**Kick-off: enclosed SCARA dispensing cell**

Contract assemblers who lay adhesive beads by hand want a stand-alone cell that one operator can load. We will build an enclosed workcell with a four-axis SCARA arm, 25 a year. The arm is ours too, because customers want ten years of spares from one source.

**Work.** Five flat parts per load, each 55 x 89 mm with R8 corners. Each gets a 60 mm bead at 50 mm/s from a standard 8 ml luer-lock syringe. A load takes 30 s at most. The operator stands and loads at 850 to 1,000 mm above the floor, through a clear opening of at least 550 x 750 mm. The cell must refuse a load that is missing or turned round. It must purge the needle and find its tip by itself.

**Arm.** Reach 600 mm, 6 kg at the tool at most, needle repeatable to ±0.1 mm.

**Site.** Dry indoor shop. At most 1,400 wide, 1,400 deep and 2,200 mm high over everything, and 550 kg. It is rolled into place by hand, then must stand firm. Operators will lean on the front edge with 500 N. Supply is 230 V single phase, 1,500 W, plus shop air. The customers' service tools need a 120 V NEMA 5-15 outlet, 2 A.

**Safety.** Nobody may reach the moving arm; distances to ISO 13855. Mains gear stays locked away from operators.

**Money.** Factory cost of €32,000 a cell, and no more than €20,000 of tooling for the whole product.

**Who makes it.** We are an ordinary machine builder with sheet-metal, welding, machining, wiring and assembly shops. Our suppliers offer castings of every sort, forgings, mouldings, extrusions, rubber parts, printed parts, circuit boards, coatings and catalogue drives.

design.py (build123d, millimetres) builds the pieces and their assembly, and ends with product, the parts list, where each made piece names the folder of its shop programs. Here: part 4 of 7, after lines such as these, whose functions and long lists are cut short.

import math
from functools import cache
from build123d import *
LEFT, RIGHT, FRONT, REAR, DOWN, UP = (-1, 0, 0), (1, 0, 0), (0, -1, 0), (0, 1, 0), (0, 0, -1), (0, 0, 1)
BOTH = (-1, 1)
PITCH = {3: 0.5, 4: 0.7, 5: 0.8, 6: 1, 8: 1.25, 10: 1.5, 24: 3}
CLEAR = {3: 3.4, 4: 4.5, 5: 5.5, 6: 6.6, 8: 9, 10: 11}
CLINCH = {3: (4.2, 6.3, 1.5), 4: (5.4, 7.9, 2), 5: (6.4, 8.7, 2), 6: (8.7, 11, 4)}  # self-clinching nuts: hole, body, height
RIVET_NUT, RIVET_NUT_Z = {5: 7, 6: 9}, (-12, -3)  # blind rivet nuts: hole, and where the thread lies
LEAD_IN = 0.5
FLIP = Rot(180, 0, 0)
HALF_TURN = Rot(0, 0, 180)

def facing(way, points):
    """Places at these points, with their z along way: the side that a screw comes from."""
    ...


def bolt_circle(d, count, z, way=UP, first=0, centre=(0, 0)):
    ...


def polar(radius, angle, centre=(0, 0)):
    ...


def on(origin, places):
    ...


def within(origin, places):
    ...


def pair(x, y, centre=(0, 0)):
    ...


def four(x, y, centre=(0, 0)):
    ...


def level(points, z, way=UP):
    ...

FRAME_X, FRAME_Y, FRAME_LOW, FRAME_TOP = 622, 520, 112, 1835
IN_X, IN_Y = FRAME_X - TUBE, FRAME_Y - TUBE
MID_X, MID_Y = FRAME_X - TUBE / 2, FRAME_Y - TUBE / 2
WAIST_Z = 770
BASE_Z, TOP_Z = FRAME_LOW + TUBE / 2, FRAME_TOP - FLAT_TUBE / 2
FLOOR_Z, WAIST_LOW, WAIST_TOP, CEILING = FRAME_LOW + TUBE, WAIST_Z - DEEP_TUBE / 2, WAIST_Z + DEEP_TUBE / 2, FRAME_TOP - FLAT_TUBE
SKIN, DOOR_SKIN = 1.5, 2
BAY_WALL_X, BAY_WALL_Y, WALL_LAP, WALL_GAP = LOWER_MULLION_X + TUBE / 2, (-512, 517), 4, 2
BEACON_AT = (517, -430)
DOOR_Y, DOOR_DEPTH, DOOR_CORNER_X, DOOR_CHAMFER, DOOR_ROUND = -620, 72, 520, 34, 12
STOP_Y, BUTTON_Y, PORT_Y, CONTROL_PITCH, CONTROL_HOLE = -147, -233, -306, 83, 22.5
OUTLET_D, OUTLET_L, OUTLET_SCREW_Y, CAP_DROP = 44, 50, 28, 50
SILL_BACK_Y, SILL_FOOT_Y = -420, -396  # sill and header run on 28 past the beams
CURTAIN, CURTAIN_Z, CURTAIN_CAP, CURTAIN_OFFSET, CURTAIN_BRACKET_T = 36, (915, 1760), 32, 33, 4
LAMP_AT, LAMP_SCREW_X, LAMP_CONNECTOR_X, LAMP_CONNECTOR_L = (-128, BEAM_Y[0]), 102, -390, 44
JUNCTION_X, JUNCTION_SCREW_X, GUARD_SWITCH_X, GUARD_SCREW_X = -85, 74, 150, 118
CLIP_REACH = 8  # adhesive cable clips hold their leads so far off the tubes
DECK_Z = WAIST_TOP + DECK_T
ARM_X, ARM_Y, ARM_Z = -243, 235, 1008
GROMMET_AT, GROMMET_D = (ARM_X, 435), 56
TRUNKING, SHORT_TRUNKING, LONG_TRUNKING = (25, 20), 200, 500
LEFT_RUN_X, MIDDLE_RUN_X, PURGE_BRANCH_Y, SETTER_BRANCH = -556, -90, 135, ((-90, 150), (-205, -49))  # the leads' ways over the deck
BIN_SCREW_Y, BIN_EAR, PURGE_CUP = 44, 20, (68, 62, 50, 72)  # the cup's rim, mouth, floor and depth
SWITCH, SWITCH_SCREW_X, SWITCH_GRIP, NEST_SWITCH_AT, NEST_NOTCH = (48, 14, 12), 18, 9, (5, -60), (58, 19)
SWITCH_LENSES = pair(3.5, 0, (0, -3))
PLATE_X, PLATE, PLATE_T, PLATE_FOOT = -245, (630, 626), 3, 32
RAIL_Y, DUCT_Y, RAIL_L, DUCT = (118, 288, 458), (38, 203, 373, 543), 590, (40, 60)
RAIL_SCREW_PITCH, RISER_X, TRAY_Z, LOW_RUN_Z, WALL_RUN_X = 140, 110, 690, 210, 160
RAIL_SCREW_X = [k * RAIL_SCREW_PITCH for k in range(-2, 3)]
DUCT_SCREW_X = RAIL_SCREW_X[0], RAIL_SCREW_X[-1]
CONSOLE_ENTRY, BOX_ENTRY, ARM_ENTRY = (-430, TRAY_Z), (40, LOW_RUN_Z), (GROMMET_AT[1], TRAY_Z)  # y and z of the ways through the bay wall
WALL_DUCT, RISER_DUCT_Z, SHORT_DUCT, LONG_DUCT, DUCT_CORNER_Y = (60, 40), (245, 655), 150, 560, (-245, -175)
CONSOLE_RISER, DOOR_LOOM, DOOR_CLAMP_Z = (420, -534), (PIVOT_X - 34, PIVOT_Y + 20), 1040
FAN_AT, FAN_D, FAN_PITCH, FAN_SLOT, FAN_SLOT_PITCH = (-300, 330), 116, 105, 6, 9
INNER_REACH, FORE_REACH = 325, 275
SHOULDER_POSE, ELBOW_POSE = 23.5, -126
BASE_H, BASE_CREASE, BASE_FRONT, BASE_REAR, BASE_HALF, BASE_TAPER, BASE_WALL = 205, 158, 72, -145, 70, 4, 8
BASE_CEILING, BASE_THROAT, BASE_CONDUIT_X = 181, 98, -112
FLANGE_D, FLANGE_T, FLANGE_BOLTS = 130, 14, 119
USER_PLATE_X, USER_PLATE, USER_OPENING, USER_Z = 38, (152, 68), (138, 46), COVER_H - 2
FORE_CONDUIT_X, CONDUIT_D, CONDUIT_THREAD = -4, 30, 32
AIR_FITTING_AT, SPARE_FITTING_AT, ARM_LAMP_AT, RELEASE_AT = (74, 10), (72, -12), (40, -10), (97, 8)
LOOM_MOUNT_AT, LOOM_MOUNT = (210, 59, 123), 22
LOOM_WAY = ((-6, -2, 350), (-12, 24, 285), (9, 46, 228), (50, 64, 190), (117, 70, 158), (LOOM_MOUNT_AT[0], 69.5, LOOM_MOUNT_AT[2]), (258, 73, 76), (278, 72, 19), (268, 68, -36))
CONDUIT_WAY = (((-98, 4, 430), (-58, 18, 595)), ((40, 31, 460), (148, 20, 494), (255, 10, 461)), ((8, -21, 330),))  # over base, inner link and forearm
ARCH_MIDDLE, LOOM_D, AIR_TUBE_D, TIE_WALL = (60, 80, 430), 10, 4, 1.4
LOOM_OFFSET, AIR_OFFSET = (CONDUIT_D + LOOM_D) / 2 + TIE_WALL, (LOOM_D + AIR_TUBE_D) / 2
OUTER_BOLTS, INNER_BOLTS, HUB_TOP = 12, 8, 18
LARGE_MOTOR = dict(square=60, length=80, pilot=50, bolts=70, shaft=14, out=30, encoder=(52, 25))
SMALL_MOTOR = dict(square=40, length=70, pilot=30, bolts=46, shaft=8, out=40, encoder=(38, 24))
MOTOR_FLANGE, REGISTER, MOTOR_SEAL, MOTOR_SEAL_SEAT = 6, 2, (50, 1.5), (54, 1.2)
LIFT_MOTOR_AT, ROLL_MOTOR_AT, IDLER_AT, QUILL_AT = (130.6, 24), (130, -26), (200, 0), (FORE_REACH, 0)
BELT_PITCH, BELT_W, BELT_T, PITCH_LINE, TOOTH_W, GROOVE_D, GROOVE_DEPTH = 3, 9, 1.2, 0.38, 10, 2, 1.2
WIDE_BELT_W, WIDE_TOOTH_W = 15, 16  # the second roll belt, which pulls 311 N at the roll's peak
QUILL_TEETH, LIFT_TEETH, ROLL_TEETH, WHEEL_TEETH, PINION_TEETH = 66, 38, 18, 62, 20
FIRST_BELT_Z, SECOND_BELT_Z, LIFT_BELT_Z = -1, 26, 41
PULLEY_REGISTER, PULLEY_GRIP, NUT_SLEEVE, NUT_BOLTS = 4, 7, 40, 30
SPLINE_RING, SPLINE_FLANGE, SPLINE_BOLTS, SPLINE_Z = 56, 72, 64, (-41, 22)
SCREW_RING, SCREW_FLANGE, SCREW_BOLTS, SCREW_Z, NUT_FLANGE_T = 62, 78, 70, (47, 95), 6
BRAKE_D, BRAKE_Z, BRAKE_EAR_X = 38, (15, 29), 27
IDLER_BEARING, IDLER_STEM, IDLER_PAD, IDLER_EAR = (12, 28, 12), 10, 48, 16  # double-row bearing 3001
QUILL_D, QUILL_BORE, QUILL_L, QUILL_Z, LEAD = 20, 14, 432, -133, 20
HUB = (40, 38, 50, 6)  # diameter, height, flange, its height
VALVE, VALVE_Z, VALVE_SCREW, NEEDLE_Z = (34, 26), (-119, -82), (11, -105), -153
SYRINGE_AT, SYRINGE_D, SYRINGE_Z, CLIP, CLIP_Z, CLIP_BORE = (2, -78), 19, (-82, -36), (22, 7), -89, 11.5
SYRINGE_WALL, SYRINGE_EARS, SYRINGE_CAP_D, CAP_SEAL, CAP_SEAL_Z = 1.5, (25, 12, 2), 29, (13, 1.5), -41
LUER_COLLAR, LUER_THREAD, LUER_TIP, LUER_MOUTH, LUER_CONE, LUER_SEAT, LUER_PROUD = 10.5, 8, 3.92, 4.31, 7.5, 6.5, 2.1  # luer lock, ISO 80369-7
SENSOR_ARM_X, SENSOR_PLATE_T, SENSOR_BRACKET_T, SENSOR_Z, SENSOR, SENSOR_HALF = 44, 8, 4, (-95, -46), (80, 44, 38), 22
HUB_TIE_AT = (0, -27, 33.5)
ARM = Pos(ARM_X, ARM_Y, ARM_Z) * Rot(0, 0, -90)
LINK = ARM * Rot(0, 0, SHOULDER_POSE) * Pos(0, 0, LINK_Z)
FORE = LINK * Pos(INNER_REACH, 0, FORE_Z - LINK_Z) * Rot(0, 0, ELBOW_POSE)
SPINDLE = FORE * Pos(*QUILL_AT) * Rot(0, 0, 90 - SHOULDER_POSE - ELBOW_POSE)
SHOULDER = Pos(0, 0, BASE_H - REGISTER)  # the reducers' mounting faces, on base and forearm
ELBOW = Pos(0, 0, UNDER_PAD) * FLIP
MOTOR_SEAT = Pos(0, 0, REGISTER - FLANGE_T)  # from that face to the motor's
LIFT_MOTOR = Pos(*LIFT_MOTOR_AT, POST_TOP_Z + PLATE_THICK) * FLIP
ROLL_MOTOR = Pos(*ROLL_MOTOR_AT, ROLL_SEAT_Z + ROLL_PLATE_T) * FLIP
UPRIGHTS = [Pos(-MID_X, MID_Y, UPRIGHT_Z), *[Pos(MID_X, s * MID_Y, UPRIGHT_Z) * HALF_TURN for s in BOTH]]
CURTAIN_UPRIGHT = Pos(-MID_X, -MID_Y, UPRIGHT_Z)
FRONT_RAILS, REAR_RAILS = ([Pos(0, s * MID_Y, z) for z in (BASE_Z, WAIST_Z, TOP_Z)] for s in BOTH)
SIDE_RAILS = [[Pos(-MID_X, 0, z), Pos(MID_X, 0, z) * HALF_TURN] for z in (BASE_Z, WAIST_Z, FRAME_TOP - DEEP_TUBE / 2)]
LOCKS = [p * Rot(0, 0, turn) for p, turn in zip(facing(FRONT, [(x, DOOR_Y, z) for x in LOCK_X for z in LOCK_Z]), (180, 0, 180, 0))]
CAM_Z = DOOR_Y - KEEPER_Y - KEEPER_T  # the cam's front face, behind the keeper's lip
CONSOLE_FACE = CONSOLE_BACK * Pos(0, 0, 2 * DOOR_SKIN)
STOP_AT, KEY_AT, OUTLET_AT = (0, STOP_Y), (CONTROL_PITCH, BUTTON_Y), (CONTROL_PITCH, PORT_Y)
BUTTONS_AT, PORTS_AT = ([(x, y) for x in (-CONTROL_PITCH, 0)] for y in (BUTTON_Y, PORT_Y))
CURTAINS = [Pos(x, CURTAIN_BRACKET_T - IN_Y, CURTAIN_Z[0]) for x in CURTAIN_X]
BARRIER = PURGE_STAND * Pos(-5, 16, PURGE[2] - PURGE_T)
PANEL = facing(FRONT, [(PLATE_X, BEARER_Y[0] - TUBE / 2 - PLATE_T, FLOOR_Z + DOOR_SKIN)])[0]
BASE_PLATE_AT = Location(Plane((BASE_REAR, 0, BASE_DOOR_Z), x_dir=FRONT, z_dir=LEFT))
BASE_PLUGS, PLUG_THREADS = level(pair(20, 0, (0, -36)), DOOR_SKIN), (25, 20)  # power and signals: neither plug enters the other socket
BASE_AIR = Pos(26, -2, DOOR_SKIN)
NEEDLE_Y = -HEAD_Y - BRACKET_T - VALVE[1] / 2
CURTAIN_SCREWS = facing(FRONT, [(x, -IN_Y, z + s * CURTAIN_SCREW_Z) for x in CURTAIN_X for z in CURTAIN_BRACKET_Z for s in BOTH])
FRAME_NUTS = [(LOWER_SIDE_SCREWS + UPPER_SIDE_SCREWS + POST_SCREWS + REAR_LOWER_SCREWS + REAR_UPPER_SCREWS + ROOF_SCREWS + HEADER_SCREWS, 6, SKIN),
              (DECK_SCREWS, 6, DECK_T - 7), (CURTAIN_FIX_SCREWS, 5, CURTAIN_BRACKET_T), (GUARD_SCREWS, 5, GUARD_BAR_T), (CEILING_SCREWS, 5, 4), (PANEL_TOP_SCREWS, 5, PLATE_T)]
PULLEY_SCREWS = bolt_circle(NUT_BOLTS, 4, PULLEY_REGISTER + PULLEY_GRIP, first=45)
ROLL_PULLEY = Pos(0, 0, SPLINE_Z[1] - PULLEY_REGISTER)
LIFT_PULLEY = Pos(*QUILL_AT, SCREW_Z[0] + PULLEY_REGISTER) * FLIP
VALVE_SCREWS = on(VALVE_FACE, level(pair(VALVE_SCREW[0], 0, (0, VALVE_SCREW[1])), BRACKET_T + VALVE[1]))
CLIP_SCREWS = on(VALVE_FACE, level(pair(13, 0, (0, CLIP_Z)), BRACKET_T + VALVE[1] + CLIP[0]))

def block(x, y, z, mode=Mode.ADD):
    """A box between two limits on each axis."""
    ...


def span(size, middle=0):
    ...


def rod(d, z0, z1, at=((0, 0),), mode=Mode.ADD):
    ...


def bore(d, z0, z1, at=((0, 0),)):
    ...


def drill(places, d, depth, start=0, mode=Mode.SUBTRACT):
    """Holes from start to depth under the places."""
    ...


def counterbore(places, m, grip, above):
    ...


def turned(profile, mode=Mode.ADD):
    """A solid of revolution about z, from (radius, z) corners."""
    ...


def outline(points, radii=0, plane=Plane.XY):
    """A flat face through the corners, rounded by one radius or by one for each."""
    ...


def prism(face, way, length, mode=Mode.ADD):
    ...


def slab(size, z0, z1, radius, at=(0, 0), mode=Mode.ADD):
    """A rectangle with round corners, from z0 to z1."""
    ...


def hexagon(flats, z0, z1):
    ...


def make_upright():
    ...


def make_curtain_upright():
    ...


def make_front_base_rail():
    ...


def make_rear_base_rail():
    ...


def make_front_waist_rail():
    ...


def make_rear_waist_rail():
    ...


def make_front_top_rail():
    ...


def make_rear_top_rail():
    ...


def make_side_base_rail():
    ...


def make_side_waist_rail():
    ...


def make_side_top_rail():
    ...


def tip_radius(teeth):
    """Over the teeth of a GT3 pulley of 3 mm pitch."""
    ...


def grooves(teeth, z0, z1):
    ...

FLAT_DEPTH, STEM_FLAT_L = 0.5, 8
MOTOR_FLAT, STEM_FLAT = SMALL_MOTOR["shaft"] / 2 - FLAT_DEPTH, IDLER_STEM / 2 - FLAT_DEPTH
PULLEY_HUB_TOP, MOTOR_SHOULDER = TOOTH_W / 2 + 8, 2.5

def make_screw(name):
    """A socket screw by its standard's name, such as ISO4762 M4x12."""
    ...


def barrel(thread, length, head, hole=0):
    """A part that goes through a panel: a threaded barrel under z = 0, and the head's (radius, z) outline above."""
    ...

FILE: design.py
def make_stop_disc():
    with BuildPart() as piece:
        turned([(CONTROL_HOLE / 2, 0), (34, 0), (34, 1.2), (33.2, 2), (21, 2), (20, 8), (15, 8), (15, 2), (CONTROL_HOLE / 2, 2)])
        block((-34, -21), span(0.8), (1.2, 2), Mode.SUBTRACT)  # the seam of its ring
    return piece.part


def make_push_button():
    with BuildPart() as piece:
        barrel(22, 14, [(13.5, 0), (13.5, 5), (11.5, 7), (10.5, 7), (10.5, 9)])
    return piece.part


def make_key_switch():
    with BuildPart() as piece:
        barrel(22, 14, [(15, 0), (15, 6), (10, 8), (10, 16)])
        block(span(7), span(2), (16, 24))
        prism(outline([(-10, 23), (10, 23), (10, 44), (-10, 44)], 7, Plane.XZ.offset(-1)), FRONT, 2)
    return piece.part


def make_port():
    with BuildPart() as piece:
        barrel(22, 24, [(15, 0), (15, 5), (13, 7), (11, 7), (11, 10)])
        block(span(13), span(12), (-6, 10), Mode.SUBTRACT)
    return piece.part


def make_port_cap():
    with BuildPart() as piece:
        turned([(10.7, 0), (14, 0), (14, 7), (12, 9), (0, 9), (0, 3.2), (10.7, 3.2)])
        block(span(10), (-24, -13), (0, 3))
    return piece.part


def make_hanging_cap():
    """A cap off its port, on the strap whose ring grips the port's flange."""
    with BuildPart() as piece:
        add(make_port_cap().moved(Pos(0, -CAP_DROP) * HALF_TURN))
        block(span(4), (-CAP_DROP + 20, 0), (0, 2))
        rod(34, 0, 2)
        bore(29.2, 0, 2)
    return piece.part


def make_clinch_nut(m):
    hole, body, height = CLINCH[m]
    with BuildPart() as piece:
        barrel(hole, 0.9, [(body / 2, 0), (body / 2, height)], m)
    return piece.part


def make_rivet_nut(m):  # the flush head and the bulge behind the wall are not drawn
    with BuildPart() as piece:
        rod(RIVET_NUT[m], RIVET_NUT_Z[0], 0)
        bore(m, *RIVET_NUT_Z)
        bore(m + 0.6, RIVET_NUT_Z[1], 0)
    return piece.part


def make_guard_magnet():
    with BuildPart() as piece:
        slab((50, 20), 0, 6, 3)
        bore(4, 0, 6, pair(18, 0))
    return piece.part


def make_hub_tie():
    """Two linked ties, one round the hub and one round the loom and the air tube."""
    with BuildPart() as piece:
        rod(HUB[0] + 2.6, *span(5, HUB_TIE_AT[2]))
        add(make_cable_tie().moved(Location(Plane(HUB_TIE_AT, x_dir=FRONT, z_dir=LEFT))))
        bore(HUB[0], 0, HUB[1])
    return piece.part


def make_cable_clamp(width, depth, reach):
    """An adhesive foot with a loop, width by depth inside, whose middle stands reach above it."""
    with BuildPart() as piece:
        block(span(min(width + 6, 40)), span(24), (0, 2))
        block(span(6), span(12), (0, reach))
        block(span(width + 4), span(12), span(depth + 4, reach))
        block(span(width), span(12), span(depth, reach), Mode.SUBTRACT)
    return piece.part


def bound(width, large, small, apart):
    """A tie drawn tight round two leads that lie side by side along x, with its head on the small one."""
    leads = ((large, 0), (small, apart))
    with BuildPart() as piece:
        for d, x in leads:
            rod(d + 2 * TIE_WALL + 0.2, *span(width), [(x, 0)])
        block(span(6, apart), (small / 2, small / 2 + 4), span(width))
        for d, x in leads:
            bore(d + 0.1, *span(width), [(x, 0)])
    return piece.part


def make_cable_tie():
    return bound(8, LOOM_D, AIR_TUBE_D, AIR_OFFSET)


def make_conduit_tie():
    return bound(4.8, CONDUIT_D, LOOM_D, LOOM_OFFSET)


def make_contact_block():
    with BuildPart() as piece:
        block(span(30), span(40), (0, 44))
        bore(22, 0, 14)
    return piece.part


def make_outlet():  # NEMA 5-15R; its terminals lie in a closed shell with a cord grip
    with BuildPart() as piece:
        barrel(OUTLET_D, OUTLET_L - 10, [(33, 0), (33, 2), (21, 2), (21, 4), (18, 4), (18, 2.5)])
        rod(14, -OUTLET_L, 10 - OUTLET_L)
        bore(CLEAR[3], 0, 2, pair(0, OUTLET_SCREW_Y))
        for x in BOTH:
            block(span(2.2, 6.4 * x), span(8, -3), (-12, 4), Mode.SUBTRACT)
        bore(5.5, -12, 4, [(0, 9)])
        rod(4.5, 2.5, 3.5, pair(10.5, 9))  # the heads of the two screws that close the shell
    return piece.part


def make_start_button():
    with BuildPart() as piece:
        barrel(30, 20, [(25, 0), (25, 12), (27, 13), (27, 22), (24, 30), (17, 36), (8, 38)])
    return piece.part


def make_curtain():
    with BuildPart() as piece:
        slab((CURTAIN, CURTAIN), 0, CURTAIN_Z[1] - CURTAIN_Z[0], 4, (0, CURTAIN / 2))
        for s in BOTH:
            block(span(2, s * CURTAIN / 2), span(20, CURTAIN / 2), (0, CURTAIN_Z[1] - CURTAIN_Z[0]), Mode.SUBTRACT)
            for y in (0, CURTAIN):  # the grooves of its housing
                block(span(2, s * 11), span(2, y), (0, CURTAIN_Z[1] - CURTAIN_Z[0]), Mode.SUBTRACT)
        drill(within(CURTAINS[0], CURTAIN_SCREWS[:4]), 4, CURTAIN_BRACKET_T + 9)
    return piece.part


def make_curtain_cap():
    """The window and its beams run on to the cap's end, 6 over the sill's top and 2 under the header's flange."""
    with BuildPart() as piece:
        slab((CURTAIN, CURTAIN), 0, 6, 4)
        rod(CURTAIN - 4, 6, CURTAIN_CAP)
        for s in BOTH:
            block(span(6, s * CURTAIN / 2), span(20), (0, CURTAIN_CAP), Mode.SUBTRACT)
    return piece.part


def make_lamp_holder():
    with BuildPart() as piece:
        block(span(2 * LAMP_SCREW_X + 20), span(24), (-4, 0))
        for x in (span(14, -87), span(14, 87)):
            block(x, span(28), (-32, -4))
        drill(facing(LEFT, [(-80, 0, -18)]), 24, 160)
        bore(CLEAR[5], -4, 0, pair(LAMP_SCREW_X, 0))
    return piece.part


def make_lamp_clip():
    with BuildPart() as piece:
        block(span(24), span(28), (-18, -4))
        drill(facing(LEFT, [(-80, 0, -18)]), 24, 160)
        drill(facing(FRONT, [(0, -14, -8)]), 6, 0, -2, Mode.ADD)  # the head of its screw
    return piece.part


def make_lamp_tube():
    with BuildPart() as piece:
        drill(facing(LEFT, [(-80, 0, -18)]), 24, 160, mode=Mode.ADD)
    return piece.part


def make_lamp_connector():
    along = facing(RIGHT, [(0, 0, CLIP_REACH)])
    with BuildPart() as piece:
        block(span(16), span(16), (0, 2))
        for d, length in ((11, LAMP_CONNECTOR_L), (14, 16)):
            drill(along, d, length / 2, -length / 2, Mode.ADD)
    return piece.part


def make_beacon_light():
    with BuildPart() as piece:
        barrel(30, 18, [(22, 0), (22, 14), (27, 20), (27, 62)])
    return piece.part


def make_beacon_sounder():
    horn = facing(FRONT, [(0, -24, 97)])[0]
    with BuildPart() as piece:
        rod(52, 62, 126)
        extrude(outline([(-27, 62), (27, 62), (27, 124), (-27, 124)], [0, 0, 26, 26], Plane.XZ), 30, both=True, mode=Mode.INTERSECT)
        prism(outline([(-27, 76), (-15, 78), (-15, 125), (27, 98), (27, 127), (-27, 127)], plane=Plane.YZ.offset(-30)), RIGHT, 60, Mode.SUBTRACT)
        drill([horn], 36, 10, mode=Mode.ADD)
        with Locations(horn):
            for turn in (-35, 35):  # the sound's ways out
                Box(40, 4, 6, rotation=(0, 0, turn), mode=Mode.SUBTRACT)
    return piece.part


def hanging_box(size, screw_x):
    block(span(2 * screw_x + 16), span(size[1]), (-4, 0))
    slab(size, -size[2], -4, 3)
    bore(CLEAR[5], -4, 0, pair(screw_x, 0))


def make_junction_box():
    with BuildPart() as piece:
        hanging_box((130, 36, 82), JUNCTION_SCREW_X)
    return piece.part


def make_guard_switch():
    with BuildPart() as piece:
        hanging_box((220, 30, 34), GUARD_SCREW_X)
        slab((64, 30), -56, -34, 3, (76, 0))
    return piece.part


def make_grommet(length):
    with BuildPart() as piece:
        barrel(GROMMET_D + 1.2, length, [(GROMMET_D / 2 + 5, 0), (GROMMET_D / 2 + 5, 3)], GROMMET_D - 6)
    return piece.part


def make_part_switch():
    with BuildPart() as piece:
        slab(SWITCH, 0, SWITCH[2], 1.5)
        counterbore(level(pair(SWITCH_SCREW_X, 0), SWITCH_GRIP), 3, SWITCH_GRIP, SWITCH[2] - SWITCH_GRIP)
        bore(5, SWITCH[2] - 0.5, SWITCH[2], SWITCH_LENSES)
    return piece.part


def make_purge_cup():
    """About the underside of its rim."""
    rim, mouth, floor, depth = PURGE_CUP
    with BuildPart() as piece:
        turned([(0, -depth), (floor / 2, -depth), (mouth / 2, 0), (rim / 2, 0), (rim / 2, 1.5), (mouth / 2 - 0.7, 1.5), (floor / 2 - 0.8, 0.8 - depth), (0, 0.8 - depth)])
    return piece.part


def make_trunking(length):  # one piece with its lid
    with BuildPart() as piece:
        block(span(length), span(TRUNKING[0]), (0, TRUNKING[1]))
        block(span(length), span(TRUNKING[0] - 2), (1, TRUNKING[1] - 1), Mode.SUBTRACT)
    return piece.part


SETTER_PLUG, SETTER_NUT_L, SETTER_PLUG_L = facing(LEFT, [(-20, -9, -6)])[0], 13, 37


def make_needle_setter():
    """With the plug of its lead, which lies in a step of its front."""
    with BuildPart() as piece:
        slab((100, 24), -12, 0, 3)
        block((-50, SETTER_PLUG.position.X), (-12, -4), (-12, 0), Mode.SUBTRACT)
        drill([SETTER_PLUG], 5, 0, -SETTER_NUT_L, Mode.ADD)
        drill([SETTER_PLUG], 7, -SETTER_NUT_L, -SETTER_PLUG_L, Mode.ADD)
        bore(12, -12, 0)
        bore(3, -9, 0, pair(30, 0))
    return piece.part


def make_light_barrier():
    with BuildPart() as piece:
        slab((14, 22), -36, 0, 2)
        drill(facing(FRONT, [(0, -12, -27)]), 7, 2, mode=Mode.ADD)
        drill(facing(RIGHT, [(7, -6, z) for z in (-7, -32)]), 5, 0, -2, Mode.ADD)  # the heads of its case's screws
        bore(3, -9, 0, pair(0, 5))
    return piece.part


def make_rail():  # top-hat rail 35 x 7.5, EN 60715
    side = [(13.5, 0), (13.5, 6.5), (17.5, 6.5), (17.5, 7.5), (12.5, 7.5), (12.5, 1)]
    with BuildPart() as piece:
        extrude(outline([*side, *[(-y, z) for y, z in side[::-1]]], plane=Plane.YZ), RAIL_L / 2, both=True)
        bore(CLEAR[4], 0, 1, [(x, 0) for x in RAIL_SCREW_X])
    return piece.part


def slotted_duct(length, width, height):
    with BuildPart() as duct:
        block(span(length), span(width), (0, height))
        block(span(length), span(width - 4), (2, height), Mode.SUBTRACT)
        with Locations((0, 0, height / 2 + 6)):
            with GridLocations(30, 0, (length - 20) // 30, 1):
                Box(14, width, height - 12, mode=Mode.SUBTRACT)
    return duct.part


def make_duct():
    with BuildPart() as piece:
        add(slotted_duct(RAIL_L, *DUCT))
        bore(CLEAR[4], 0, 2, [(x, 0) for x in DUCT_SCREW_X])
    return piece.part


def make_rail_unit(width, height, depth):
    """A device that clips on the rail, with a terminal ledge above and below."""
    catch = [(15.5, 7.5), (15.5, 22), (17.5, 22), (17.5, 6.5), (17, 6.5), (17, 6), (18, 4), (19, 4), (19, 22), (21, 22), (21, 4)]
    side = [*catch, (height / 2, 4), (height / 2, 0.7 * depth), (22.5, 0.7 * depth), (22.5, depth)]
    with BuildPart() as piece:
        extrude(outline([*side, *[(-y, z) for y, z in side[::-1]]], plane=Plane.YZ), width / 2, both=True)
    return piece.part


def make_floor_unit(size, screw_y):
    with BuildPart() as piece:
        slab(size, 0, size[2], 3)
        block(span(size[0] + 40), span(2 * screw_y + 24), (0, PLATE_T))
        bore(CLEAR[5], 0, PLATE_T, four(size[0] / 2 + 10, screw_y))
        with Locations((-size[0] / 4, -size[1] / 2, size[2] / 2)):
            with GridLocations(10, 0, 7, 1):
                Box(4, 6, size[2] * 0.6, mode=Mode.SUBTRACT)
    return piece.part


def make_fan():
    with BuildPart() as piece:
        slab((120, 120), 0, 38, 6)
        bore(FAN_D - 2, 0, 38)
        rod(44, 4, 34)
        with Locations((0, 0, 19)):
            with PolarLocations(39, 7):
                Box(38, 2, 26, rotation=(40, 0, 0))
        bore(4, 0, 12, four(FAN_PITCH / 2, FAN_PITCH / 2))
    return piece.part


def make_isolator():
    with BuildPart() as piece:
        barrel(22, 14, [(32, 0), (32, 12), (24, 14), (24, 22)])
        block(span(12), span(56), (22, 36))
    return piece.part


def make_regulator():
    with BuildPart() as piece:
        block(span(44), span(44), (0, 48))
        drill(facing(REAR, [(0, 80, 26)]), 36, 200, mode=Mode.ADD)
        rod(38, 48, 58)
        bore(4, 0, 10, pair(14, 0))
    return piece.part


@cache
def make_gland(thread, hole, height):
    """A cable gland, conduit fitting or push-in bulkhead fitting."""
    with BuildPart() as piece:
        barrel(thread, 11, [(0.58 * thread, 0), (0.58 * thread, height - 3), (0.52 * thread, height)])
        hexagon(1.2 * thread, 0, height / 4)
        bore(hole, -11, height)
    return piece.part


def make_small_control(height):
    with BuildPart() as piece:
        barrel(12, 16, [(7.5, 0), (7.5, 2), (5.5, 2), (5.5, height - 2), (3.5, height)])
    return piece.part


def make_arm_plug(d):
    """A bulkhead socket with its keyed right-angle plug."""
    with BuildPart() as piece:
        barrel(d, 16, [(d / 2 + 3.5, 0), (d / 2 + 3.5, 4), (d / 2 + 1.5, 4), (d / 2 + 1.5, 62)])
        drill(facing(FRONT, [(0, -42, 48)]), d - 3, 42, mode=Mode.ADD)
    return piece.part


# ================================================================ bought units of the arm
def make_stator(square, length, pilot, bolts, shaft, out, encoder, brake=0):
    corners, nose = [polar(bolts / 2, 45 + 90 * k) for k in range(4)], 3 if shaft > 10 else 2.5
    with BuildPart() as piece:
        slab((square, square), -length, 0, 3)
        for x, y in corners:
            block((x - math.copysign(4.2, x), 2 * x), (y - math.copysign(4.2, y), 2 * y), (-length, -MOTOR_FLANGE), Mode.SUBTRACT)
        rod(pilot - 0.02, 0, nose)
        block((-square / 2 - 10, -square / 2), span(18), (-length, 18 - length))
        bore(CLEAR[4], -MOTOR_FLANGE, 0, corners)
        bore(0.55 * square + 1, 10 - length, -10)
        bore(shaft + 3.06, -length, nose)
    return piece.part


def make_rotor(square, length, pilot, bolts, shaft, out, encoder, brake=0):
    """The large shaft has a shoulder, a key and an end thread; the small one a flat."""
    large = shaft > 10
    shoulder = FLANGE_T - REGISTER + 1 if large else MOTOR_SHOULDER
    with BuildPart() as piece:
        rod(0.55 * square, 10.05 - length, -10.05)
        rod(shaft + 3, -length - brake - 8, shoulder)
        rod(shaft - 0.01, shoulder, out)
        if large:
            block((0, shaft / 2 + 2), span(5), (out - 15, out - 1))
            bore(5, out - 12, out)
        else:
            block((MOTOR_FLAT, shaft), span(shaft), (6, out), Mode.SUBTRACT)
    return piece.part


def make_encoder(square, length, pilot, bolts, shaft, out, encoder, brake=0):
    with BuildPart() as piece:
        rod(encoder[0], -length - brake - encoder[1], -length - brake)
        chamfer(piece.faces().sort_by(Axis.Z)[0].edges(), 3)
        bore(shaft + 5, -length - brake - 10, -length - brake)
    return piece.part


def make_motor_brake(square, length, pilot, bolts, shaft, out, encoder, brake):
    with BuildPart() as piece:
        rod(encoder[0], -length - brake, -length)
        bore(shaft + 3.2, -length - brake, -length)
    return piece.part


def seal_groove(seal, z, way):
    inside, cord = seal
    r, half = (inside + cord) / 2, 0.68 * cord
    turned([(r - half, z), (r + half, z), (r + half, z + way * 0.78 * cord), (r - half, z + way * 0.78 * cord)], Mode.SUBTRACT)


def seal_places(spec):
    return Pos(0, 0, 0.28 * spec["seals"][0][1]), Pos(0, 0, spec["length"] - 0.28 * spec["seals"][1][1])


def make_circular_spline(spec):
    with BuildPart() as piece:
        rod(spec["spline"] - 0.02, 0, spec["teeth"])
        bore(spec["cup"] + 0.1, 0, spec["teeth"])
        seal_groove(spec["seals"][0], 0, 1)
        drill(bolt_circle(spec["inner"], INNER_BOLTS, 0, DOWN, 22.5), spec["m"], spec["teeth"])
    return piece.part


def race(spec, play):
    """The crossed rollers' track, as (radius, z) corners from the bottom up."""
    low, top, r = spec["ring"], spec["length"] - spec["flange"], spec["spline"] / 2 + play
    middle = (low + top) / 2
    return [(r, low), (r, middle - 2.5), (r + 2.5, middle), (r, middle + 2.5), (r, top - 1 + (play > 0))]


def make_inner_race(spec):
    inside, track = spec["cup"] / 2 + 2, race(spec, -0.01)
    with BuildPart() as piece:
        turned([(inside, spec["teeth"]), (track[0][0], spec["teeth"]), *track[1:], (inside, track[-1][1])])
    return piece.part


def make_outer_race(spec):
    outside, track = spec["d"] / 2 - 0.01, race(spec, 0.03)
    with BuildPart() as piece:
        turned([*track, (outside, track[-1][1]), (outside, spec["ring"])])
        drill(bolt_circle(spec["outer"], OUTER_BOLTS, spec["length"]), spec["m"], spec["length"])
    return piece.part


def make_flexspline(spec):
    cup_r, outside, top = spec["cup"] / 2, spec["d"] / 2 - 0.01, spec["length"]
    with BuildPart() as piece:
        turned([(cup_r - 0.8, 0.5), (cup_r, 0.5), (cup_r, top - spec["flange"]), (outside, top - spec["flange"]), (outside, top), (cup_r - 0.8, top)])
        seal_groove(spec["seals"][1], top, -1)
        drill(bolt_circle(spec["outer"], OUTER_BOLTS, top), CLEAR[spec["m"]], spec["flange"])
    return piece.part


def make_wave_generator(spec):
    shaft = LARGE_MOTOR["shaft"]
    with BuildPart() as piece:
        rod(spec["cup"] - 1.7, 1, spec["teeth"] - 0.5)
        rod(shaft + 12, 1, HUB_TOP + 0.3)
        bore(shaft, 1, HUB_TOP + 0.3)
        block((0, shaft / 2 + 2.3), span(5.02), (1, HUB_TOP + 0.3), Mode.SUBTRACT)
    return piece.part


def pulley_set_screws(width=TOOTH_W, shaft=SMALL_MOTOR["shaft"]):
    z = width / 2 + 3.5
    return [facing(RIGHT, [(shaft / 2 - FLAT_DEPTH + 4, 0, z)])[0], facing(REAR, [(0, shaft / 2 + 4, z)])[0]]


def make_small_pulley(teeth, width=TOOTH_W, shaft=SMALL_MOTOR["shaft"], boss=0):
    """A flanged pulley about the middle of its teeth, with its hub above; boss is a spacer below."""
    half = width / 2
    with BuildPart() as piece:
        rod(2 * tip_radius(teeth), -half, half)
        grooves(teeth, -half, half)
        for s in BOTH:
            rod(2 * tip_radius(teeth) + 4.5, s * half, s * (half + 1))
        rod(shaft + 8, half, half + 8)
        if boss:
            rod(shaft + 5, -half - 1 - boss, -half)
        bore(shaft, -half - 1 - boss, half + 8)
        drill(pulley_set_screws(width, shaft), 4, 5, -1)
    return piece.part


def belt_teeth(small, large, start, end):
    r, big, apart = small * BELT_PITCH / (2 * math.pi), large * BELT_PITCH / (2 * math.pi), math.dist(start, end)
    return round((2 * apart + math.pi * (r + big) + (big - r) ** 2 / apart) / BELT_PITCH)


def make_belt(small, large, start, end, width):
    """A closed belt about the small pulley's middle."""
    apart, heading = math.dist(start, end), math.degrees(math.atan2(end[1] - start[1], end[0] - start[0]))
    angle = math.degrees(math.acos((tip_radius(small) - tip_radius(large)) / apart))
    with BuildPart() as piece:
        with BuildSketch():
            for grow, mode in ((BELT_T, Mode.ADD), (0.01, Mode.SUBTRACT)):
                near = [polar(tip_radius(small) + grow, heading + a) for a in (angle, 180, -angle)]
                far = [polar(tip_radius(large) + grow, heading + a, polar(apart, heading)) for a in (-angle, 0, angle)]
                with BuildLine():
                    ThreePointArc(*near)
                    Line(near[2], far[0])
                    ThreePointArc(*far)
                    Line(far[2], near[0])
                make_face(mode=mode)
        extrude(amount=width / 2, both=True)
    return piece.part


BRAKE_SET_SCREW = facing(RIGHT, [(MOTOR_FLAT + 3, 0, BRAKE_Z[1] + 3)])[0]


def make_brake():
    with BuildPart() as piece:
        rod(BRAKE_D, *BRAKE_Z)
        slab((2 * BRAKE_EAR_X + 8, 10), BRAKE_Z[1] - 4, BRAKE_Z[1], 3)
        bore(30, BRAKE_Z[1] - 6.1, BRAKE_Z[1] - 2.9)
        bore(14.4, *BRAKE_Z)
        bore(CLEAR[3], *BRAKE_Z, pair(BRAKE_EAR_X, 0))
    return piece.part


def make_brake_disc():
    with BuildPart() as piece:
        rod(29, BRAKE_Z[1] - 6, BRAKE_Z[1] - 3)
        rod(14, BRAKE_Z[1] - 6, BRAKE_Z[1] + 5.5)
        bore(8, BRAKE_Z[0], BRAKE_Z[1] + 5.5)
        drill([BRAKE_SET_SCREW], 3, 4, -1)
    return piece.part


def make_quill():  # 20 mm end with a 1 mm flat: the arm's tool face
    r, start, turns = QUILL_D / 2, 52, 18
    path = Helix(LEAD, LEAD, r + 0.8)
    with BuildPart() as turn:
        with BuildSketch(Plane.XZ):
            with Locations((r + 0.8, 0)):
                Circle(1.6)
        sweep(path=path, is_frenet=True)
    with BuildPart() as piece:
        turned([(QUILL_BORE / 2, 0), (r - LEAD_IN, 0), (r, LEAD_IN), (r, QUILL_L - LEAD_IN), (r - LEAD_IN, QUILL_L), (QUILL_BORE / 2, QUILL_L)])
        with Locations(*[(0, 0, start + k * LEAD) for k in range(turns)]):
            add(turn.part, mode=Mode.SUBTRACT)
        bore(3, 0, QUILL_L, pair(0, r + 0.4))
        block((-r, 1 - r), span(QUILL_D), (10, 20), Mode.SUBTRACT)
    return piece.part


def make_nut_ring(outside, flange, bolts, first, z, flange_z):
    """The fixed ring of a rotary nut's own angular ball bearing."""
    middle, r = sum(z) / 2, NUT_SLEEVE / 2 + 0.03
    with BuildPart() as piece:
        turned([(r, z[0]), (outside / 2 - 0.01, z[0]), (outside / 2 - 0.01, z[1]), (r, z[1]), (r, middle + 4), (r + 4, middle), (r, middle - 4)])
        turned([(outside / 2 - 1, flange_z), (flange / 2, flange_z), (flange / 2, flange_z + NUT_FLANGE_T), (outside / 2 - 1, flange_z + NUT_FLANGE_T)])
        drill(bolt_circle(bolts, 6, flange_z + NUT_FLANGE_T, first=first), CLEAR[4], NUT_FLANGE_T)
    return piece.part


SPLINE_RING_Z, SCREW_RING_Z = (-16, 12), (54, 78)


def nut_sleeve(z, ring_z):
    middle, r, hole = sum(ring_z) / 2, NUT_SLEEVE / 2 - 0.01, QUILL_D / 2 + 0.03
    turned([(hole, z[0]), (r, z[0]), (r, middle - 4), (r + 4, middle), (r, middle + 4), (r, z[1]), (hole, z[1])])


def make_spline_nut():
    with BuildPart() as piece:
        nut_sleeve(SPLINE_Z, SPLINE_RING_Z)
        rod(2.94, *SPLINE_Z, pair(0, QUILL_D / 2 + 0.4))
        drill(on(ROLL_PULLEY, PULLEY_SCREWS), 3, 16)
    return piece.part


def make_screw_nut():
    with BuildPart() as piece:
        nut_sleeve(SCREW_Z, SCREW_RING_Z)
        turned([(QUILL_D / 2 + 0.03, SCREW_Z[1]), (15, SCREW_Z[1]), (15, SCREW_Z[1] + 6), (QUILL_D / 2 + 0.03, SCREW_Z[1] + 6)])
        drill(within(Pos(*QUILL_AT), on(LIFT_PULLEY, PULLEY_SCREWS)), 3, 16)
    return piece.part


def beside(points, k, side):
    """A place on the k-th point of a hose, with its z along the hose and its x toward side."""
    near = [Vector(p) for p in points[max(k - 1, 0):k + 2]]
    heading = sum(((b - a).normalized() for a, b in zip(near, near[1:])), Vector()).normalized()
    return Location(Plane(Vector(points[k]), x_dir=Vector(side) - heading * heading.dot(Vector(side)), z_dir=heading))


LOOM_MOUNT_PLACE = facing(REAR, [LOOM_MOUNT_AT])[0]


def make_loom_mount():
    """An adhesive foot with its tie."""
    with BuildPart() as piece:
        slab((LOOM_MOUNT, LOOM_MOUNT), 0, 3, 2)
        rod(8, 3, 5)
        add(make_cable_tie().moved(LOOM_MOUNT_PLACE.inverse() * beside(LOOM_WAY, 5, REAR)))
    return piece.part


# ================================================================ bought units of the head
VALVE_Y = span(VALVE[1], NEEDLE_Y)


def make_valve():
    with BuildPart() as piece:
        block(span(VALVE[0]), VALVE_Y, VALVE_Z)
        drill(VALVE_SCREWS, CLEAR[4], VALVE[1])
        drill(CLIP_SCREWS, 3, CLIP[0] + 10)
    return piece.part


def make_valve_motor():
    with BuildPart() as piece:
        for d, z in ((20, (VALVE_Z[1], -24)), (23, (-24, 0)), (7, (0, 20))):
            rod(d, *z, [(0, NEEDLE_Y)])
    return piece.part


def make_needle():  # luer lock
    with BuildPart() as piece:
        turned([(0, NEEDLE_Z), (0.6, NEEDLE_Z), (0.6, VALVE_Z[0] - 17), (4, VALVE_Z[0] - 12), (4, VALVE_Z[0]), (0, VALVE_Z[0])])
    return piece.part


ELBOW_TOP = CLIP_Z - CLIP[1] / 2 - 0.5
CONE_Z = (ELBOW_TOP - LUER_SEAT, ELBOW_TOP - LUER_SEAT + LUER_CONE)  # tip and root of the syringe's 6 % cone
CONE_TAPER = (LUER_MOUTH - LUER_TIP) / LUER_SEAT / 2


def make_feed_elbow():  # female luer hub, ISO 80369-7
    socket = ELBOW_TOP - LUER_CONE
    with BuildPart() as piece:
        rod(10, VALVE_Z[0] + 2, socket, [SYRINGE_AT])
        rod(LUER_THREAD, socket, ELBOW_TOP, [SYRINGE_AT])
        with Locations((*SYRINGE_AT, ELBOW_TOP - LUER_CONE / 2)):
            Cone(LUER_MOUTH / 2 - CONE_TAPER * LUER_CONE, LUER_MOUTH / 2, LUER_CONE, mode=Mode.SUBTRACT)
        drill(facing(REAR, [(SYRINGE_AT[0], VALVE_Y[0], VALVE_Z[0] + 7)]), 8, VALVE_Y[0] - SYRINGE_AT[1], mode=Mode.ADD)
    return piece.part


def make_syringe():  # male luer lock, ISO 80369-7
    r, (low, top), (tip, root) = SYRINGE_D / 2, SYRINGE_Z, CONE_Z
    with BuildPart() as piece:
        rod(SYRINGE_EARS[0], top - SYRINGE_EARS[2], top)
        block(span(SYRINGE_EARS[0]), span(SYRINGE_EARS[1]), (top - SYRINGE_EARS[2], top), Mode.INTERSECT)
        turned([(0, tip), (LUER_TIP / 2, tip), (LUER_TIP / 2 + CONE_TAPER * LUER_CONE, root), (LUER_THREAD / 2, root), (LUER_THREAD / 2, tip + LUER_PROUD), (LUER_COLLAR / 2, tip + LUER_PROUD),
                (LUER_COLLAR / 2, low - 3), (r, low + 3), (r, top), (0, top)])
        turned([(0, tip), (1, tip), (1, low - 2), (r - SYRINGE_WALL, low + 4), (r - SYRINGE_WALL, top), (0, top)], Mode.SUBTRACT)
    return piece.part


def make_syringe_cap():
    """A bayonet: its lips turn in under the barrel's ears, and its plug carries an O-ring in the bore."""
    r, top, outside, groove = SYRINGE_D / 2, SYRINGE_Z[1], SYRINGE_CAP_D / 2, SYRINGE_EARS[0] / 2 + 0.3
    ears, plug, seat = top - SYRINGE_EARS[2], r - SYRINGE_WALL - 0.1, r - SYRINGE_WALL - 0.82 * CAP_SEAL[1]
    with BuildPart() as piece:
        turned([(r + 0.2, ears - 3), (outside, ears - 3), (outside, top + 7), (4, top + 9), (4, top + 18), (2.1, top + 18), (2.1, top), (1, top), (1, top - 8), (plug, top - 8),
                (plug, CAP_SEAL_Z - 1), (seat, CAP_SEAL_Z - 1), (seat, CAP_SEAL_Z + 1), (plug, CAP_SEAL_Z + 1), (plug, top), (groove, top), (groove, ears), (r + 0.2, ears)])
        with BuildPart(mode=Mode.SUBTRACT):  # the ways in for the ears
            turned([(r, ears - 3), (groove, ears - 3), (groove, ears), (r, ears)])
            block(span(SYRINGE_EARS[1] + 1), span(SYRINGE_CAP_D), (ears - 3, ears), Mode.INTERSECT)
    return piece.part


def make_height_sensor():
    x, z = SENSOR[0] / 2, SENSOR[2]
    with BuildPart() as piece:
        extrude(outline([(-x, 0), (-x, -z), (x - 12, -z), (x, 14 - z), (x, -12), (x - 9, 0)], plane=Plane.XZ), SENSOR[1] / 2, both=True)
        block((-x + 10, x - 14), span(4, -SENSOR[1] / 2), (-24, -20), Mode.SUBTRACT)
        drill(facing(FRONT, [(-x + 5, -SENSOR[1] / 2, -14), (-x + 22, -SENSOR[1] / 2, -30)]), 5, 0, -1, Mode.ADD)  # the heads of its cover's screws
        bore(3, -9, 0, pair(22, 12))
    return piece.part


def make_sensor_lamp():
    with BuildPart() as piece:
        block(span(6), (-2, 0), (-11, -1))
    return piece.part


def make_sensor_window():
    with BuildPart() as piece:
        slab((42, 34), -4, 0, 2)
    return piece.part


# ================================================================ assembly
FITTED, SHAPES, BOUGHT = {}, {}, {}


def fit(name, shape, places):
    """The copies of one piece; their places are kept for the order of assembly."""
    FITTED[name], SHAPES[name] = list(places), shape
    return [p * shape for p in places]


def screws(name, standard, places):
    BOUGHT[name] = {"bought": standard}
    return fit(name, make_screw(standard), places)


SHOULDER_AT, ELBOW_AT = ARM * SHOULDER, FORE * ELBOW
SHOULDER_OUTPUT = SHOULDER_AT * Rot(0, 0, SHOULDER_POSE)
ELBOW_OUTPUT = FORE * Rot(0, 0, -ELBOW_POSE) * ELBOW
LARGE_MOTORS, SMALL_MOTORS = [p * MOTOR_SEAT for p in (SHOULDER_AT, ELBOW_AT)], on(FORE, (LIFT_MOTOR, ROLL_MOTOR))
LIFT_AXIS, IDLER_AXIS = FORE * Pos(*LIFT_MOTOR_AT), FORE * Pos(*IDLER_AT) * Rot(0, 0, 90)
PULLEY_SIZES = ((TOOTH_W, SMALL_MOTOR["shaft"]), (TOOTH_W, SMALL_MOTOR["shaft"]), (WIDE_TOOTH_W, IDLER_STEM))  # width and bore: lift, roll, idler
SMALL_PULLEYS = [LIFT_AXIS * Pos(0, 0, LIFT_BELT_Z), FORE * Pos(*ROLL_MOTOR_AT, FIRST_BELT_Z), IDLER_AXIS * Pos(0, 0, SECOND_BELT_Z)]
QUILL_PULLEYS = [SPINDLE * ROLL_PULLEY, FORE * LIFT_PULLEY]
BELTS = {"Lift belt": (LIFT_TEETH, QUILL_TEETH, LIFT_MOTOR_AT, QUILL_AT, BELT_W), "First roll belt": (ROLL_TEETH, WHEEL_TEETH, ROLL_MOTOR_AT, IDLER_AT, BELT_W),
         "Second roll belt": (PINION_TEETH, QUILL_TEETH, IDLER_AT, QUILL_AT, WIDE_BELT_W)}
UNDER_CONSOLE = Pos(0, 0, -DOOR_SKIN) * FLIP
UNDER_SKIN = Pos(0, 0, -SKIN) * FLIP
STOP_PLACE, KEY_PLACE, OUTLET_PLACE = on(CONSOLE_FACE, level([STOP_AT, KEY_AT, OUTLET_AT], 0))
BUTTONS, PORTS = on(CONSOLE_FACE, level(BUTTONS_AT, 0)), on(CONSOLE_FACE, level(PORTS_AT, 0))
RISER_CLAMP, DOOR_CLAMP = facing(FRONT, [(CONSOLE_RISER[0], -FRAME_Y, WAIST_Z)]), facing(REAR, [(DOOR_LOOM[0], DOOR_Y + DOOR_SKIN, DOOR_CLAMP_Z)])
LOOM_TIES = [FORE * beside(LOOM_WAY, k, REAR) for k in (2, 4, 7)]
ARCH = [(place * Pos(*point)).position for place, points in zip((ARM, ARM, LINK, FORE), ([(BASE_CONDUIT_X, 0, BASE_H + 30)], *CONDUIT_WAY)) for point in points]
ALONG_ARCH = [beside(ARCH, k, ARCH[k] - (ARM * Pos(*ARCH_MIDDLE)).position) for k in range(1, 6)]
CONDUIT_TIES = [ALONG_ARCH[k] for k in (0, 1, 3)]  # with a free length over each joint
CAMS = [p * Pos(0, 0, CAM_Z) for p in LOCKS]
# Cable ways
ACROSS = Rot(0, 0, 90)
CLIP_X, CLIP_Y, UNDER_TOP, UNDER_WAIST = IN_X - CLIP_REACH, IN_Y - CLIP_REACH, CEILING - CLIP_REACH, WAIST_LOW - CLIP_REACH
CABLE_CLIPS = [*[p * ACROSS for p in (*level([(-260, MID_Y), (-460, MID_Y), (-500, LAMP_AT[1]), (-330, LAMP_AT[1])], CEILING, DOWN),
                                      *facing(RIGHT, [(-IN_X, y, UNDER_TOP) for y in (380, 120, -60)]), *facing(LEFT, [(IN_X, y, UNDER_TOP) for y in (380, 120, -60, -340)]),
                                      *facing(FRONT, [(x, IN_Y, TOP_Z) for x in (100, 290, 480)]), *level([(x, -MID_Y) for x in (-30, -200, -320)], WAIST_LOW, DOWN))],
               *facing(LEFT, [(IN_X, MID_Y, z) for z in (1000, 1300, 1600)]), *level([(-MID_X, y) for y in (340, 100, -100)], WAIST_LOW, DOWN)]
WALL_CLAMPS = [*facing(RIGHT, [(BAY_WALL_X + SKIN, ARM_ENTRY[0], z) for z in (490, 600)]), facing(RIGHT, [(BAY_WALL_X + SKIN, 230, 300)])[0] * ACROSS]

RISER_DUCT = facing(LEFT, [(BAY_WALL_X, sum(DUCT_CORNER_Y) / 2, sum(RISER_DUCT_Z) / 2)])[0] * ACROSS
WALL_DUCTS = facing(LEFT, [(BAY_WALL_X, DUCT_CORNER_Y[0] - SHORT_DUCT / 2, TRAY_Z), (BAY_WALL_X, DUCT_CORNER_Y[1] + SHORT_DUCT / 2, LOW_RUN_Z), (BAY_WALL_X, DUCT_CORNER_Y[1] + LONG_DUCT / 2, TRAY_Z)])
PURGE_BRANCH = ((LEFT_RUN_X + 8, PURGE_BRANCH_Y), tuple(BARRIER.position)[:2])


def trunking(start, end):
    """The place of a length of trunking midway along a run on the deck."""
    return Location(Plane((Vector(*start, DECK_Z) + Vector(*end, DECK_Z)) / 2, x_dir=Vector(end) - Vector(start), z_dir=UP))


LONG_TRUNKINGS = [trunking((LEFT_RUN_X, PURGE_BRANCH_Y), (LEFT_RUN_X, SILL_BACK_Y + 10)), trunking((MIDDLE_RUN_X, GROMMET_AT[1] + 10), (CLIP_X, GROMMET_AT[1] + 10))]
SHORT_TRUNKINGS = [trunking(*run) for run in ((GROMMET_AT, (LEFT_RUN_X, GROMMET_AT[1])), ((LEFT_RUN_X, GROMMET_AT[1]), (LEFT_RUN_X, PURGE_BRANCH_Y)), PURGE_BRANCH,
                                              ((MIDDLE_RUN_X, GROMMET_AT[1]), SETTER_BRANCH[0]), SETTER_BRANCH)]
BEACON = Pos(*BEACON_AT, FRAME_TOP + SKIN)
CONDUIT_ENDS = [ARM * Pos(BASE_CONDUIT_X, 0, BASE_H), FORE * Pos(FORE_CONDUIT_X, 0, USER_Z)]
AIR_FITTINGS = [*on(FORE, level([AIR_FITTING_AT, SPARE_FITTING_AT], USER_Z)), ARM * BASE_PLATE_AT * BASE_AIR]
ARM_LAMP, RELEASE = on(FORE, level([ARM_LAMP_AT, RELEASE_AT], USER_Z))
ARM_PLUGS = on(ARM * BASE_PLATE_AT, BASE_PLUGS)
# Rail devices: width, height, depth; rail; places along it
RAIL_UNITS = {"Main breaker": ((36, 85, 72), 2, [-240]), "Control breaker": ((18, 85, 72), 2, [-180, -150]), "Mains filter": ((60, 100, 80), 2, [-90]),
              "Contactor": ((45, 80, 90), 2, [0, 60]), "Power supply": ((64, 105, 115), 2, [180]), "PLC": ((190, 100, 80), 1, [-150]),
              "Safety relay": ((23, 100, 110), 1, [30, 60]), "Network switch": ((40, 100, 80), 1, [180]),
              "Terminal strip": ((300, 60, 48), 0, [-30]), "Earth terminals": ((60, 60, 48), 0, [-240]), "Outlet transformer": ((96, 100, 105), 0, [210]),
              "Outlet RCD": ((36, 85, 72), 0, [141])}


def rail_unit(name):
    size, rail, places = RAIL_UNITS[name]
    return fit(name, make_rail_unit(*size), [PANEL * Pos(x, RAIL_Y[rail]) for x in places])


def every(*names):
    """The copies of these pieces; "Name-2" is one copy, and "Name-2-5" the second to the fifth."""
    copies = []
    for name in names:
        piece, *numbers = name.split("-")
        first, last = (int(numbers[0]), int(numbers[-1])) if numbers else (1, len(FITTED[piece]))
        copies += [f"{piece}-{k}" for k in range(first, last + 1)]
    return copies


def way_of(place, way=UP):
    return [round(v, 6) for v in (place * Pos(way)).position - place.position]


def put(*names, way=None, travel=60):
    """Steps that bring these copies in, each along its own z unless a way is given."""
    steps = {}
    for copy in every(*names):
        piece, number = copy.split("-")
        steps.setdefault((piece, tuple(way or way_of(FITTED[piece][int(number) - 1]))), []).append(copy)
    return [{"put": copies, "from": list(side), "travel": travel} for (_, side), copies in steps.items()]


def unit(*names, way=UP, travel=100):
    """One step for the parts of a bought unit."""
    return [{"put": every(*names), "from": list(way), "travel": travel}]


def led_in(name, *path):
    """A step with its whole way out of its place, move by move."""
    return [{"put": every(name), "path": [list(p) for p in path]}]


def group(name, steps, *path):
    """What is built on the bench, and its way out of its place."""
    how = {"path": [list(p) for p in path]} if len(path) > 1 else {"from": list(Vector(path[0]).normalized()), "travel": Vector(path[0]).length}
    return [{"group": name, "steps": steps}, {"put": ["@" + name], **how}]


def joined(how, *chains):
    """Joins of the first copy in each chain to all the others."""
    return [[first, other, how] for first, *others in chains for other in every(*others)]


def paired(how, one, other):
    return [[a, b, how] for a, b in zip(every(one), every(other))]


def rivet_nuts(m):
    return [p * Pos(0, 0, -grip) for places, size, grip in FRAME_NUTS if size == m for p in places]


def set_in(how, tubes, *names):
    """The joins of these pieces, each to the tube that it sits in or on."""
    boxes = [(f"{name}-{k}", SHAPES[name].moved(place).bounding_box()) for name in tubes for k, place in enumerate(FITTED[name], 1)]
    return [[tube, f"{name}-{k}", how] for name in names for k, place in enumerate(FITTED[name], 1) for tube, box in boxes
            if all(low < v < high for low, v, high in zip(box.min, (place * Pos(0, 0, -1)).position, box.max))]


def made(material, finish, *names):
    return {name: {"folder": name.lower().replace(" ", "_"), "material": material, "finish": finish} for name in names}


def bought(title, grams, finish, material="steel", threads=()):
    return {"bought": title, "grams": grams, "finish": finish, "material": material, **({"threads": list(threads)} if threads else {})}


def thread(d, z0, z1, pitch=None, male=False, places=(Pos(),)):
    return [{"male": male, "d": d, "pitch": pitch or PITCH[d], "from": list((p * Pos(0, 0, z0)).position), "to": list((p * Pos(0, 0, z1)).position)} for p in places]


def hinge(name, parent, place, limits=None, axis=UP, **more):
    return {"name": name, "type": "hinge", "on": parent, "moves": name, "at": list(place.position), "axis": list(axis), **({"range": limits} if limits else {}), **more}


def needle_over(x, y, lift):
    """Joint values that bring the needle over a point of the deck, with the head square to the front."""
    dx, dy = x - ARM_X, y - NEEDLE_Y - ARM_Y
    elbow = -math.acos((dx * dx + dy * dy - INNER_REACH ** 2 - FORE_REACH ** 2) / (2 * INNER_REACH * FORE_REACH))
    shoulder = math.atan2(dy, dx) - math.atan2(FORE_REACH * math.sin(elbow), INNER_REACH + FORE_REACH * math.cos(elbow))
    first, second = round(math.degrees(shoulder) + 90 - SHOULDER_POSE, 1), round(math.degrees(elbow) - ELBOW_POSE, 1)
    return {"inner link": first, "forearm": second, "roll": round(-first - second, 1), "lift": lift}


def corners_of(stretches):
    """Each stretch is a body, a place, and points in that place's frame."""
    corners = [(body, (place * Pos(*point)).position) for body, place, *points in stretches for point in points]
    return corners[:1] + [b for a, b in zip(corners, corners[1:]) if a[1] != b[1]]


def laid(d, finish, through):
    return {"d": d, "finish": finish, "through": [[body, [round(v, 2) for v in point], [round(v, 4) for v in way.normalized()]] for body, point, way in through]}


def cable(d, finish, *stretches, radius=None):
    """Straight runs between the points, with bends of three and a half diameters unless a radius is given."""
    corners = corners_of(stretches)
    runs = [b[1] - a[1] for a, b in zip(corners, corners[1:])]
    through = [(*corners[0], runs[0])]
    for (body, point), before, after in zip(corners[1:], runs, runs[1:]):
        reach = (radius or 3.5 * d) * math.tan(math.radians(before.get_angle(after) / 2))
        for way, side in ((before, -1), (after, 1)):
            at = point + way.normalized() * side * reach
            if (at - through[-1][1]).dot(way.normalized()) > 1:
                through.append((body, at, way))
    return laid(d, finish, [*through, (*corners[-1], runs[-1])])


def hose(d, finish, *stretches):
    """A free curve through the points; the first and the last only give the headings of its ends."""
    points = corners_of(stretches)
    ways = [(b[1] - a[1]).normalized() for a, b in zip(points, points[1:])]
    headings = [ways[0], *[a + b for a, b in zip(ways[1:-2], ways[2:-1])], ways[-1]]
    return laid(d, finish, [(*point, way) for point, way in zip(points[1:-1], headings)])


def spliced(*cables):
    """One cable from lengths that meet end to end."""
    return {**cables[0], "through": cables[0]["through"] + [point for other in cables[1:] for point in other["through"][1:]]}


def terminal(name, side, copy=0, offset=0, depth=24):
    """From a rail device's upper or lower terminals into the duct beside them."""
    size, rail, places = RAIL_UNITS[name]
    x = places[copy] + offset
    return [(x, RAIL_Y[rail] + side * size[1] / 2, depth), (x, DUCT_Y[rail + (side > 0)], depth)]


def ducted(d, finish, start, end):
    """A lead between two terminals; it changes ducts at the plate's edge."""
    round_edge = [] if start[1][1] == end[1][1] else [(PLATE[0] / 2 + 10, *at[1][1:]) for at in (start, end)]
    return cable(d, finish, ("frame", PANEL, *start, *round_edge, *end[::-1]))


def outgoing(start):
    """From a terminal along its duct to the cable run beside the plate."""
    return "frame", PANEL, *start, (RISER_X - PLATE_X, *start[1][1:])


def riser(start, z):
    """From a terminal along its duct, and up or down the riser unless the duct lies at that height already."""
    lead = outgoing(start)
    foot = corners_of([lead])[-1][1]
    return [lead, ("frame", Pos(), *[(RISER_X, foot.Y, z)] * (abs(foot.Z - z) > 60))]


def shifted(points, lane):
    return [tuple(Vector(p) + Vector(lane)) for p in points]


def alongside(points, side):
    """The air tube's points beside those of the loom."""
    return [tuple((beside(points, k, side) * Pos(AIR_OFFSET, 0)).position) for k in range(len(points))]


if __name__ == "__main__":
    assembly = Compound(children=[
        *fit("Front base rail", make_front_base_rail(), FRONT_RAILS[:1]),  # Front base rail
        *fit("Rear base rail", make_rear_base_rail(), REAR_RAILS[:1]),  # Rear base rail
        *fit("Front waist rail", make_front_waist_rail(), FRONT_RAILS[1:2]),  # Front waist rail
        *fit("Rear waist rail", make_rear_waist_rail(), REAR_RAILS[1:2]),  # Rear waist rail
        *fit("Front top rail", make_front_top_rail(), FRONT_RAILS[2:]),  # Front top rail
        *fit("Rear top rail", make_rear_top_rail(), REAR_RAILS[2:]),  # Rear top rail
        *fit("Upright", make_upright(), UPRIGHTS),  # Upright
        *fit("Curtain upright", make_curtain_upright(), [CURTAIN_UPRIGHT]),  # Curtain upright
        *fit("Side base rail", make_side_base_rail(), SIDE_RAILS[0]),  # Side base rail
        *fit("Side waist rail", make_side_waist_rail(), SIDE_RAILS[1]),  # Side waist rail
        *fit("Side top rail", make_side_top_rail(), SIDE_RAILS[2]),  # Side top rail
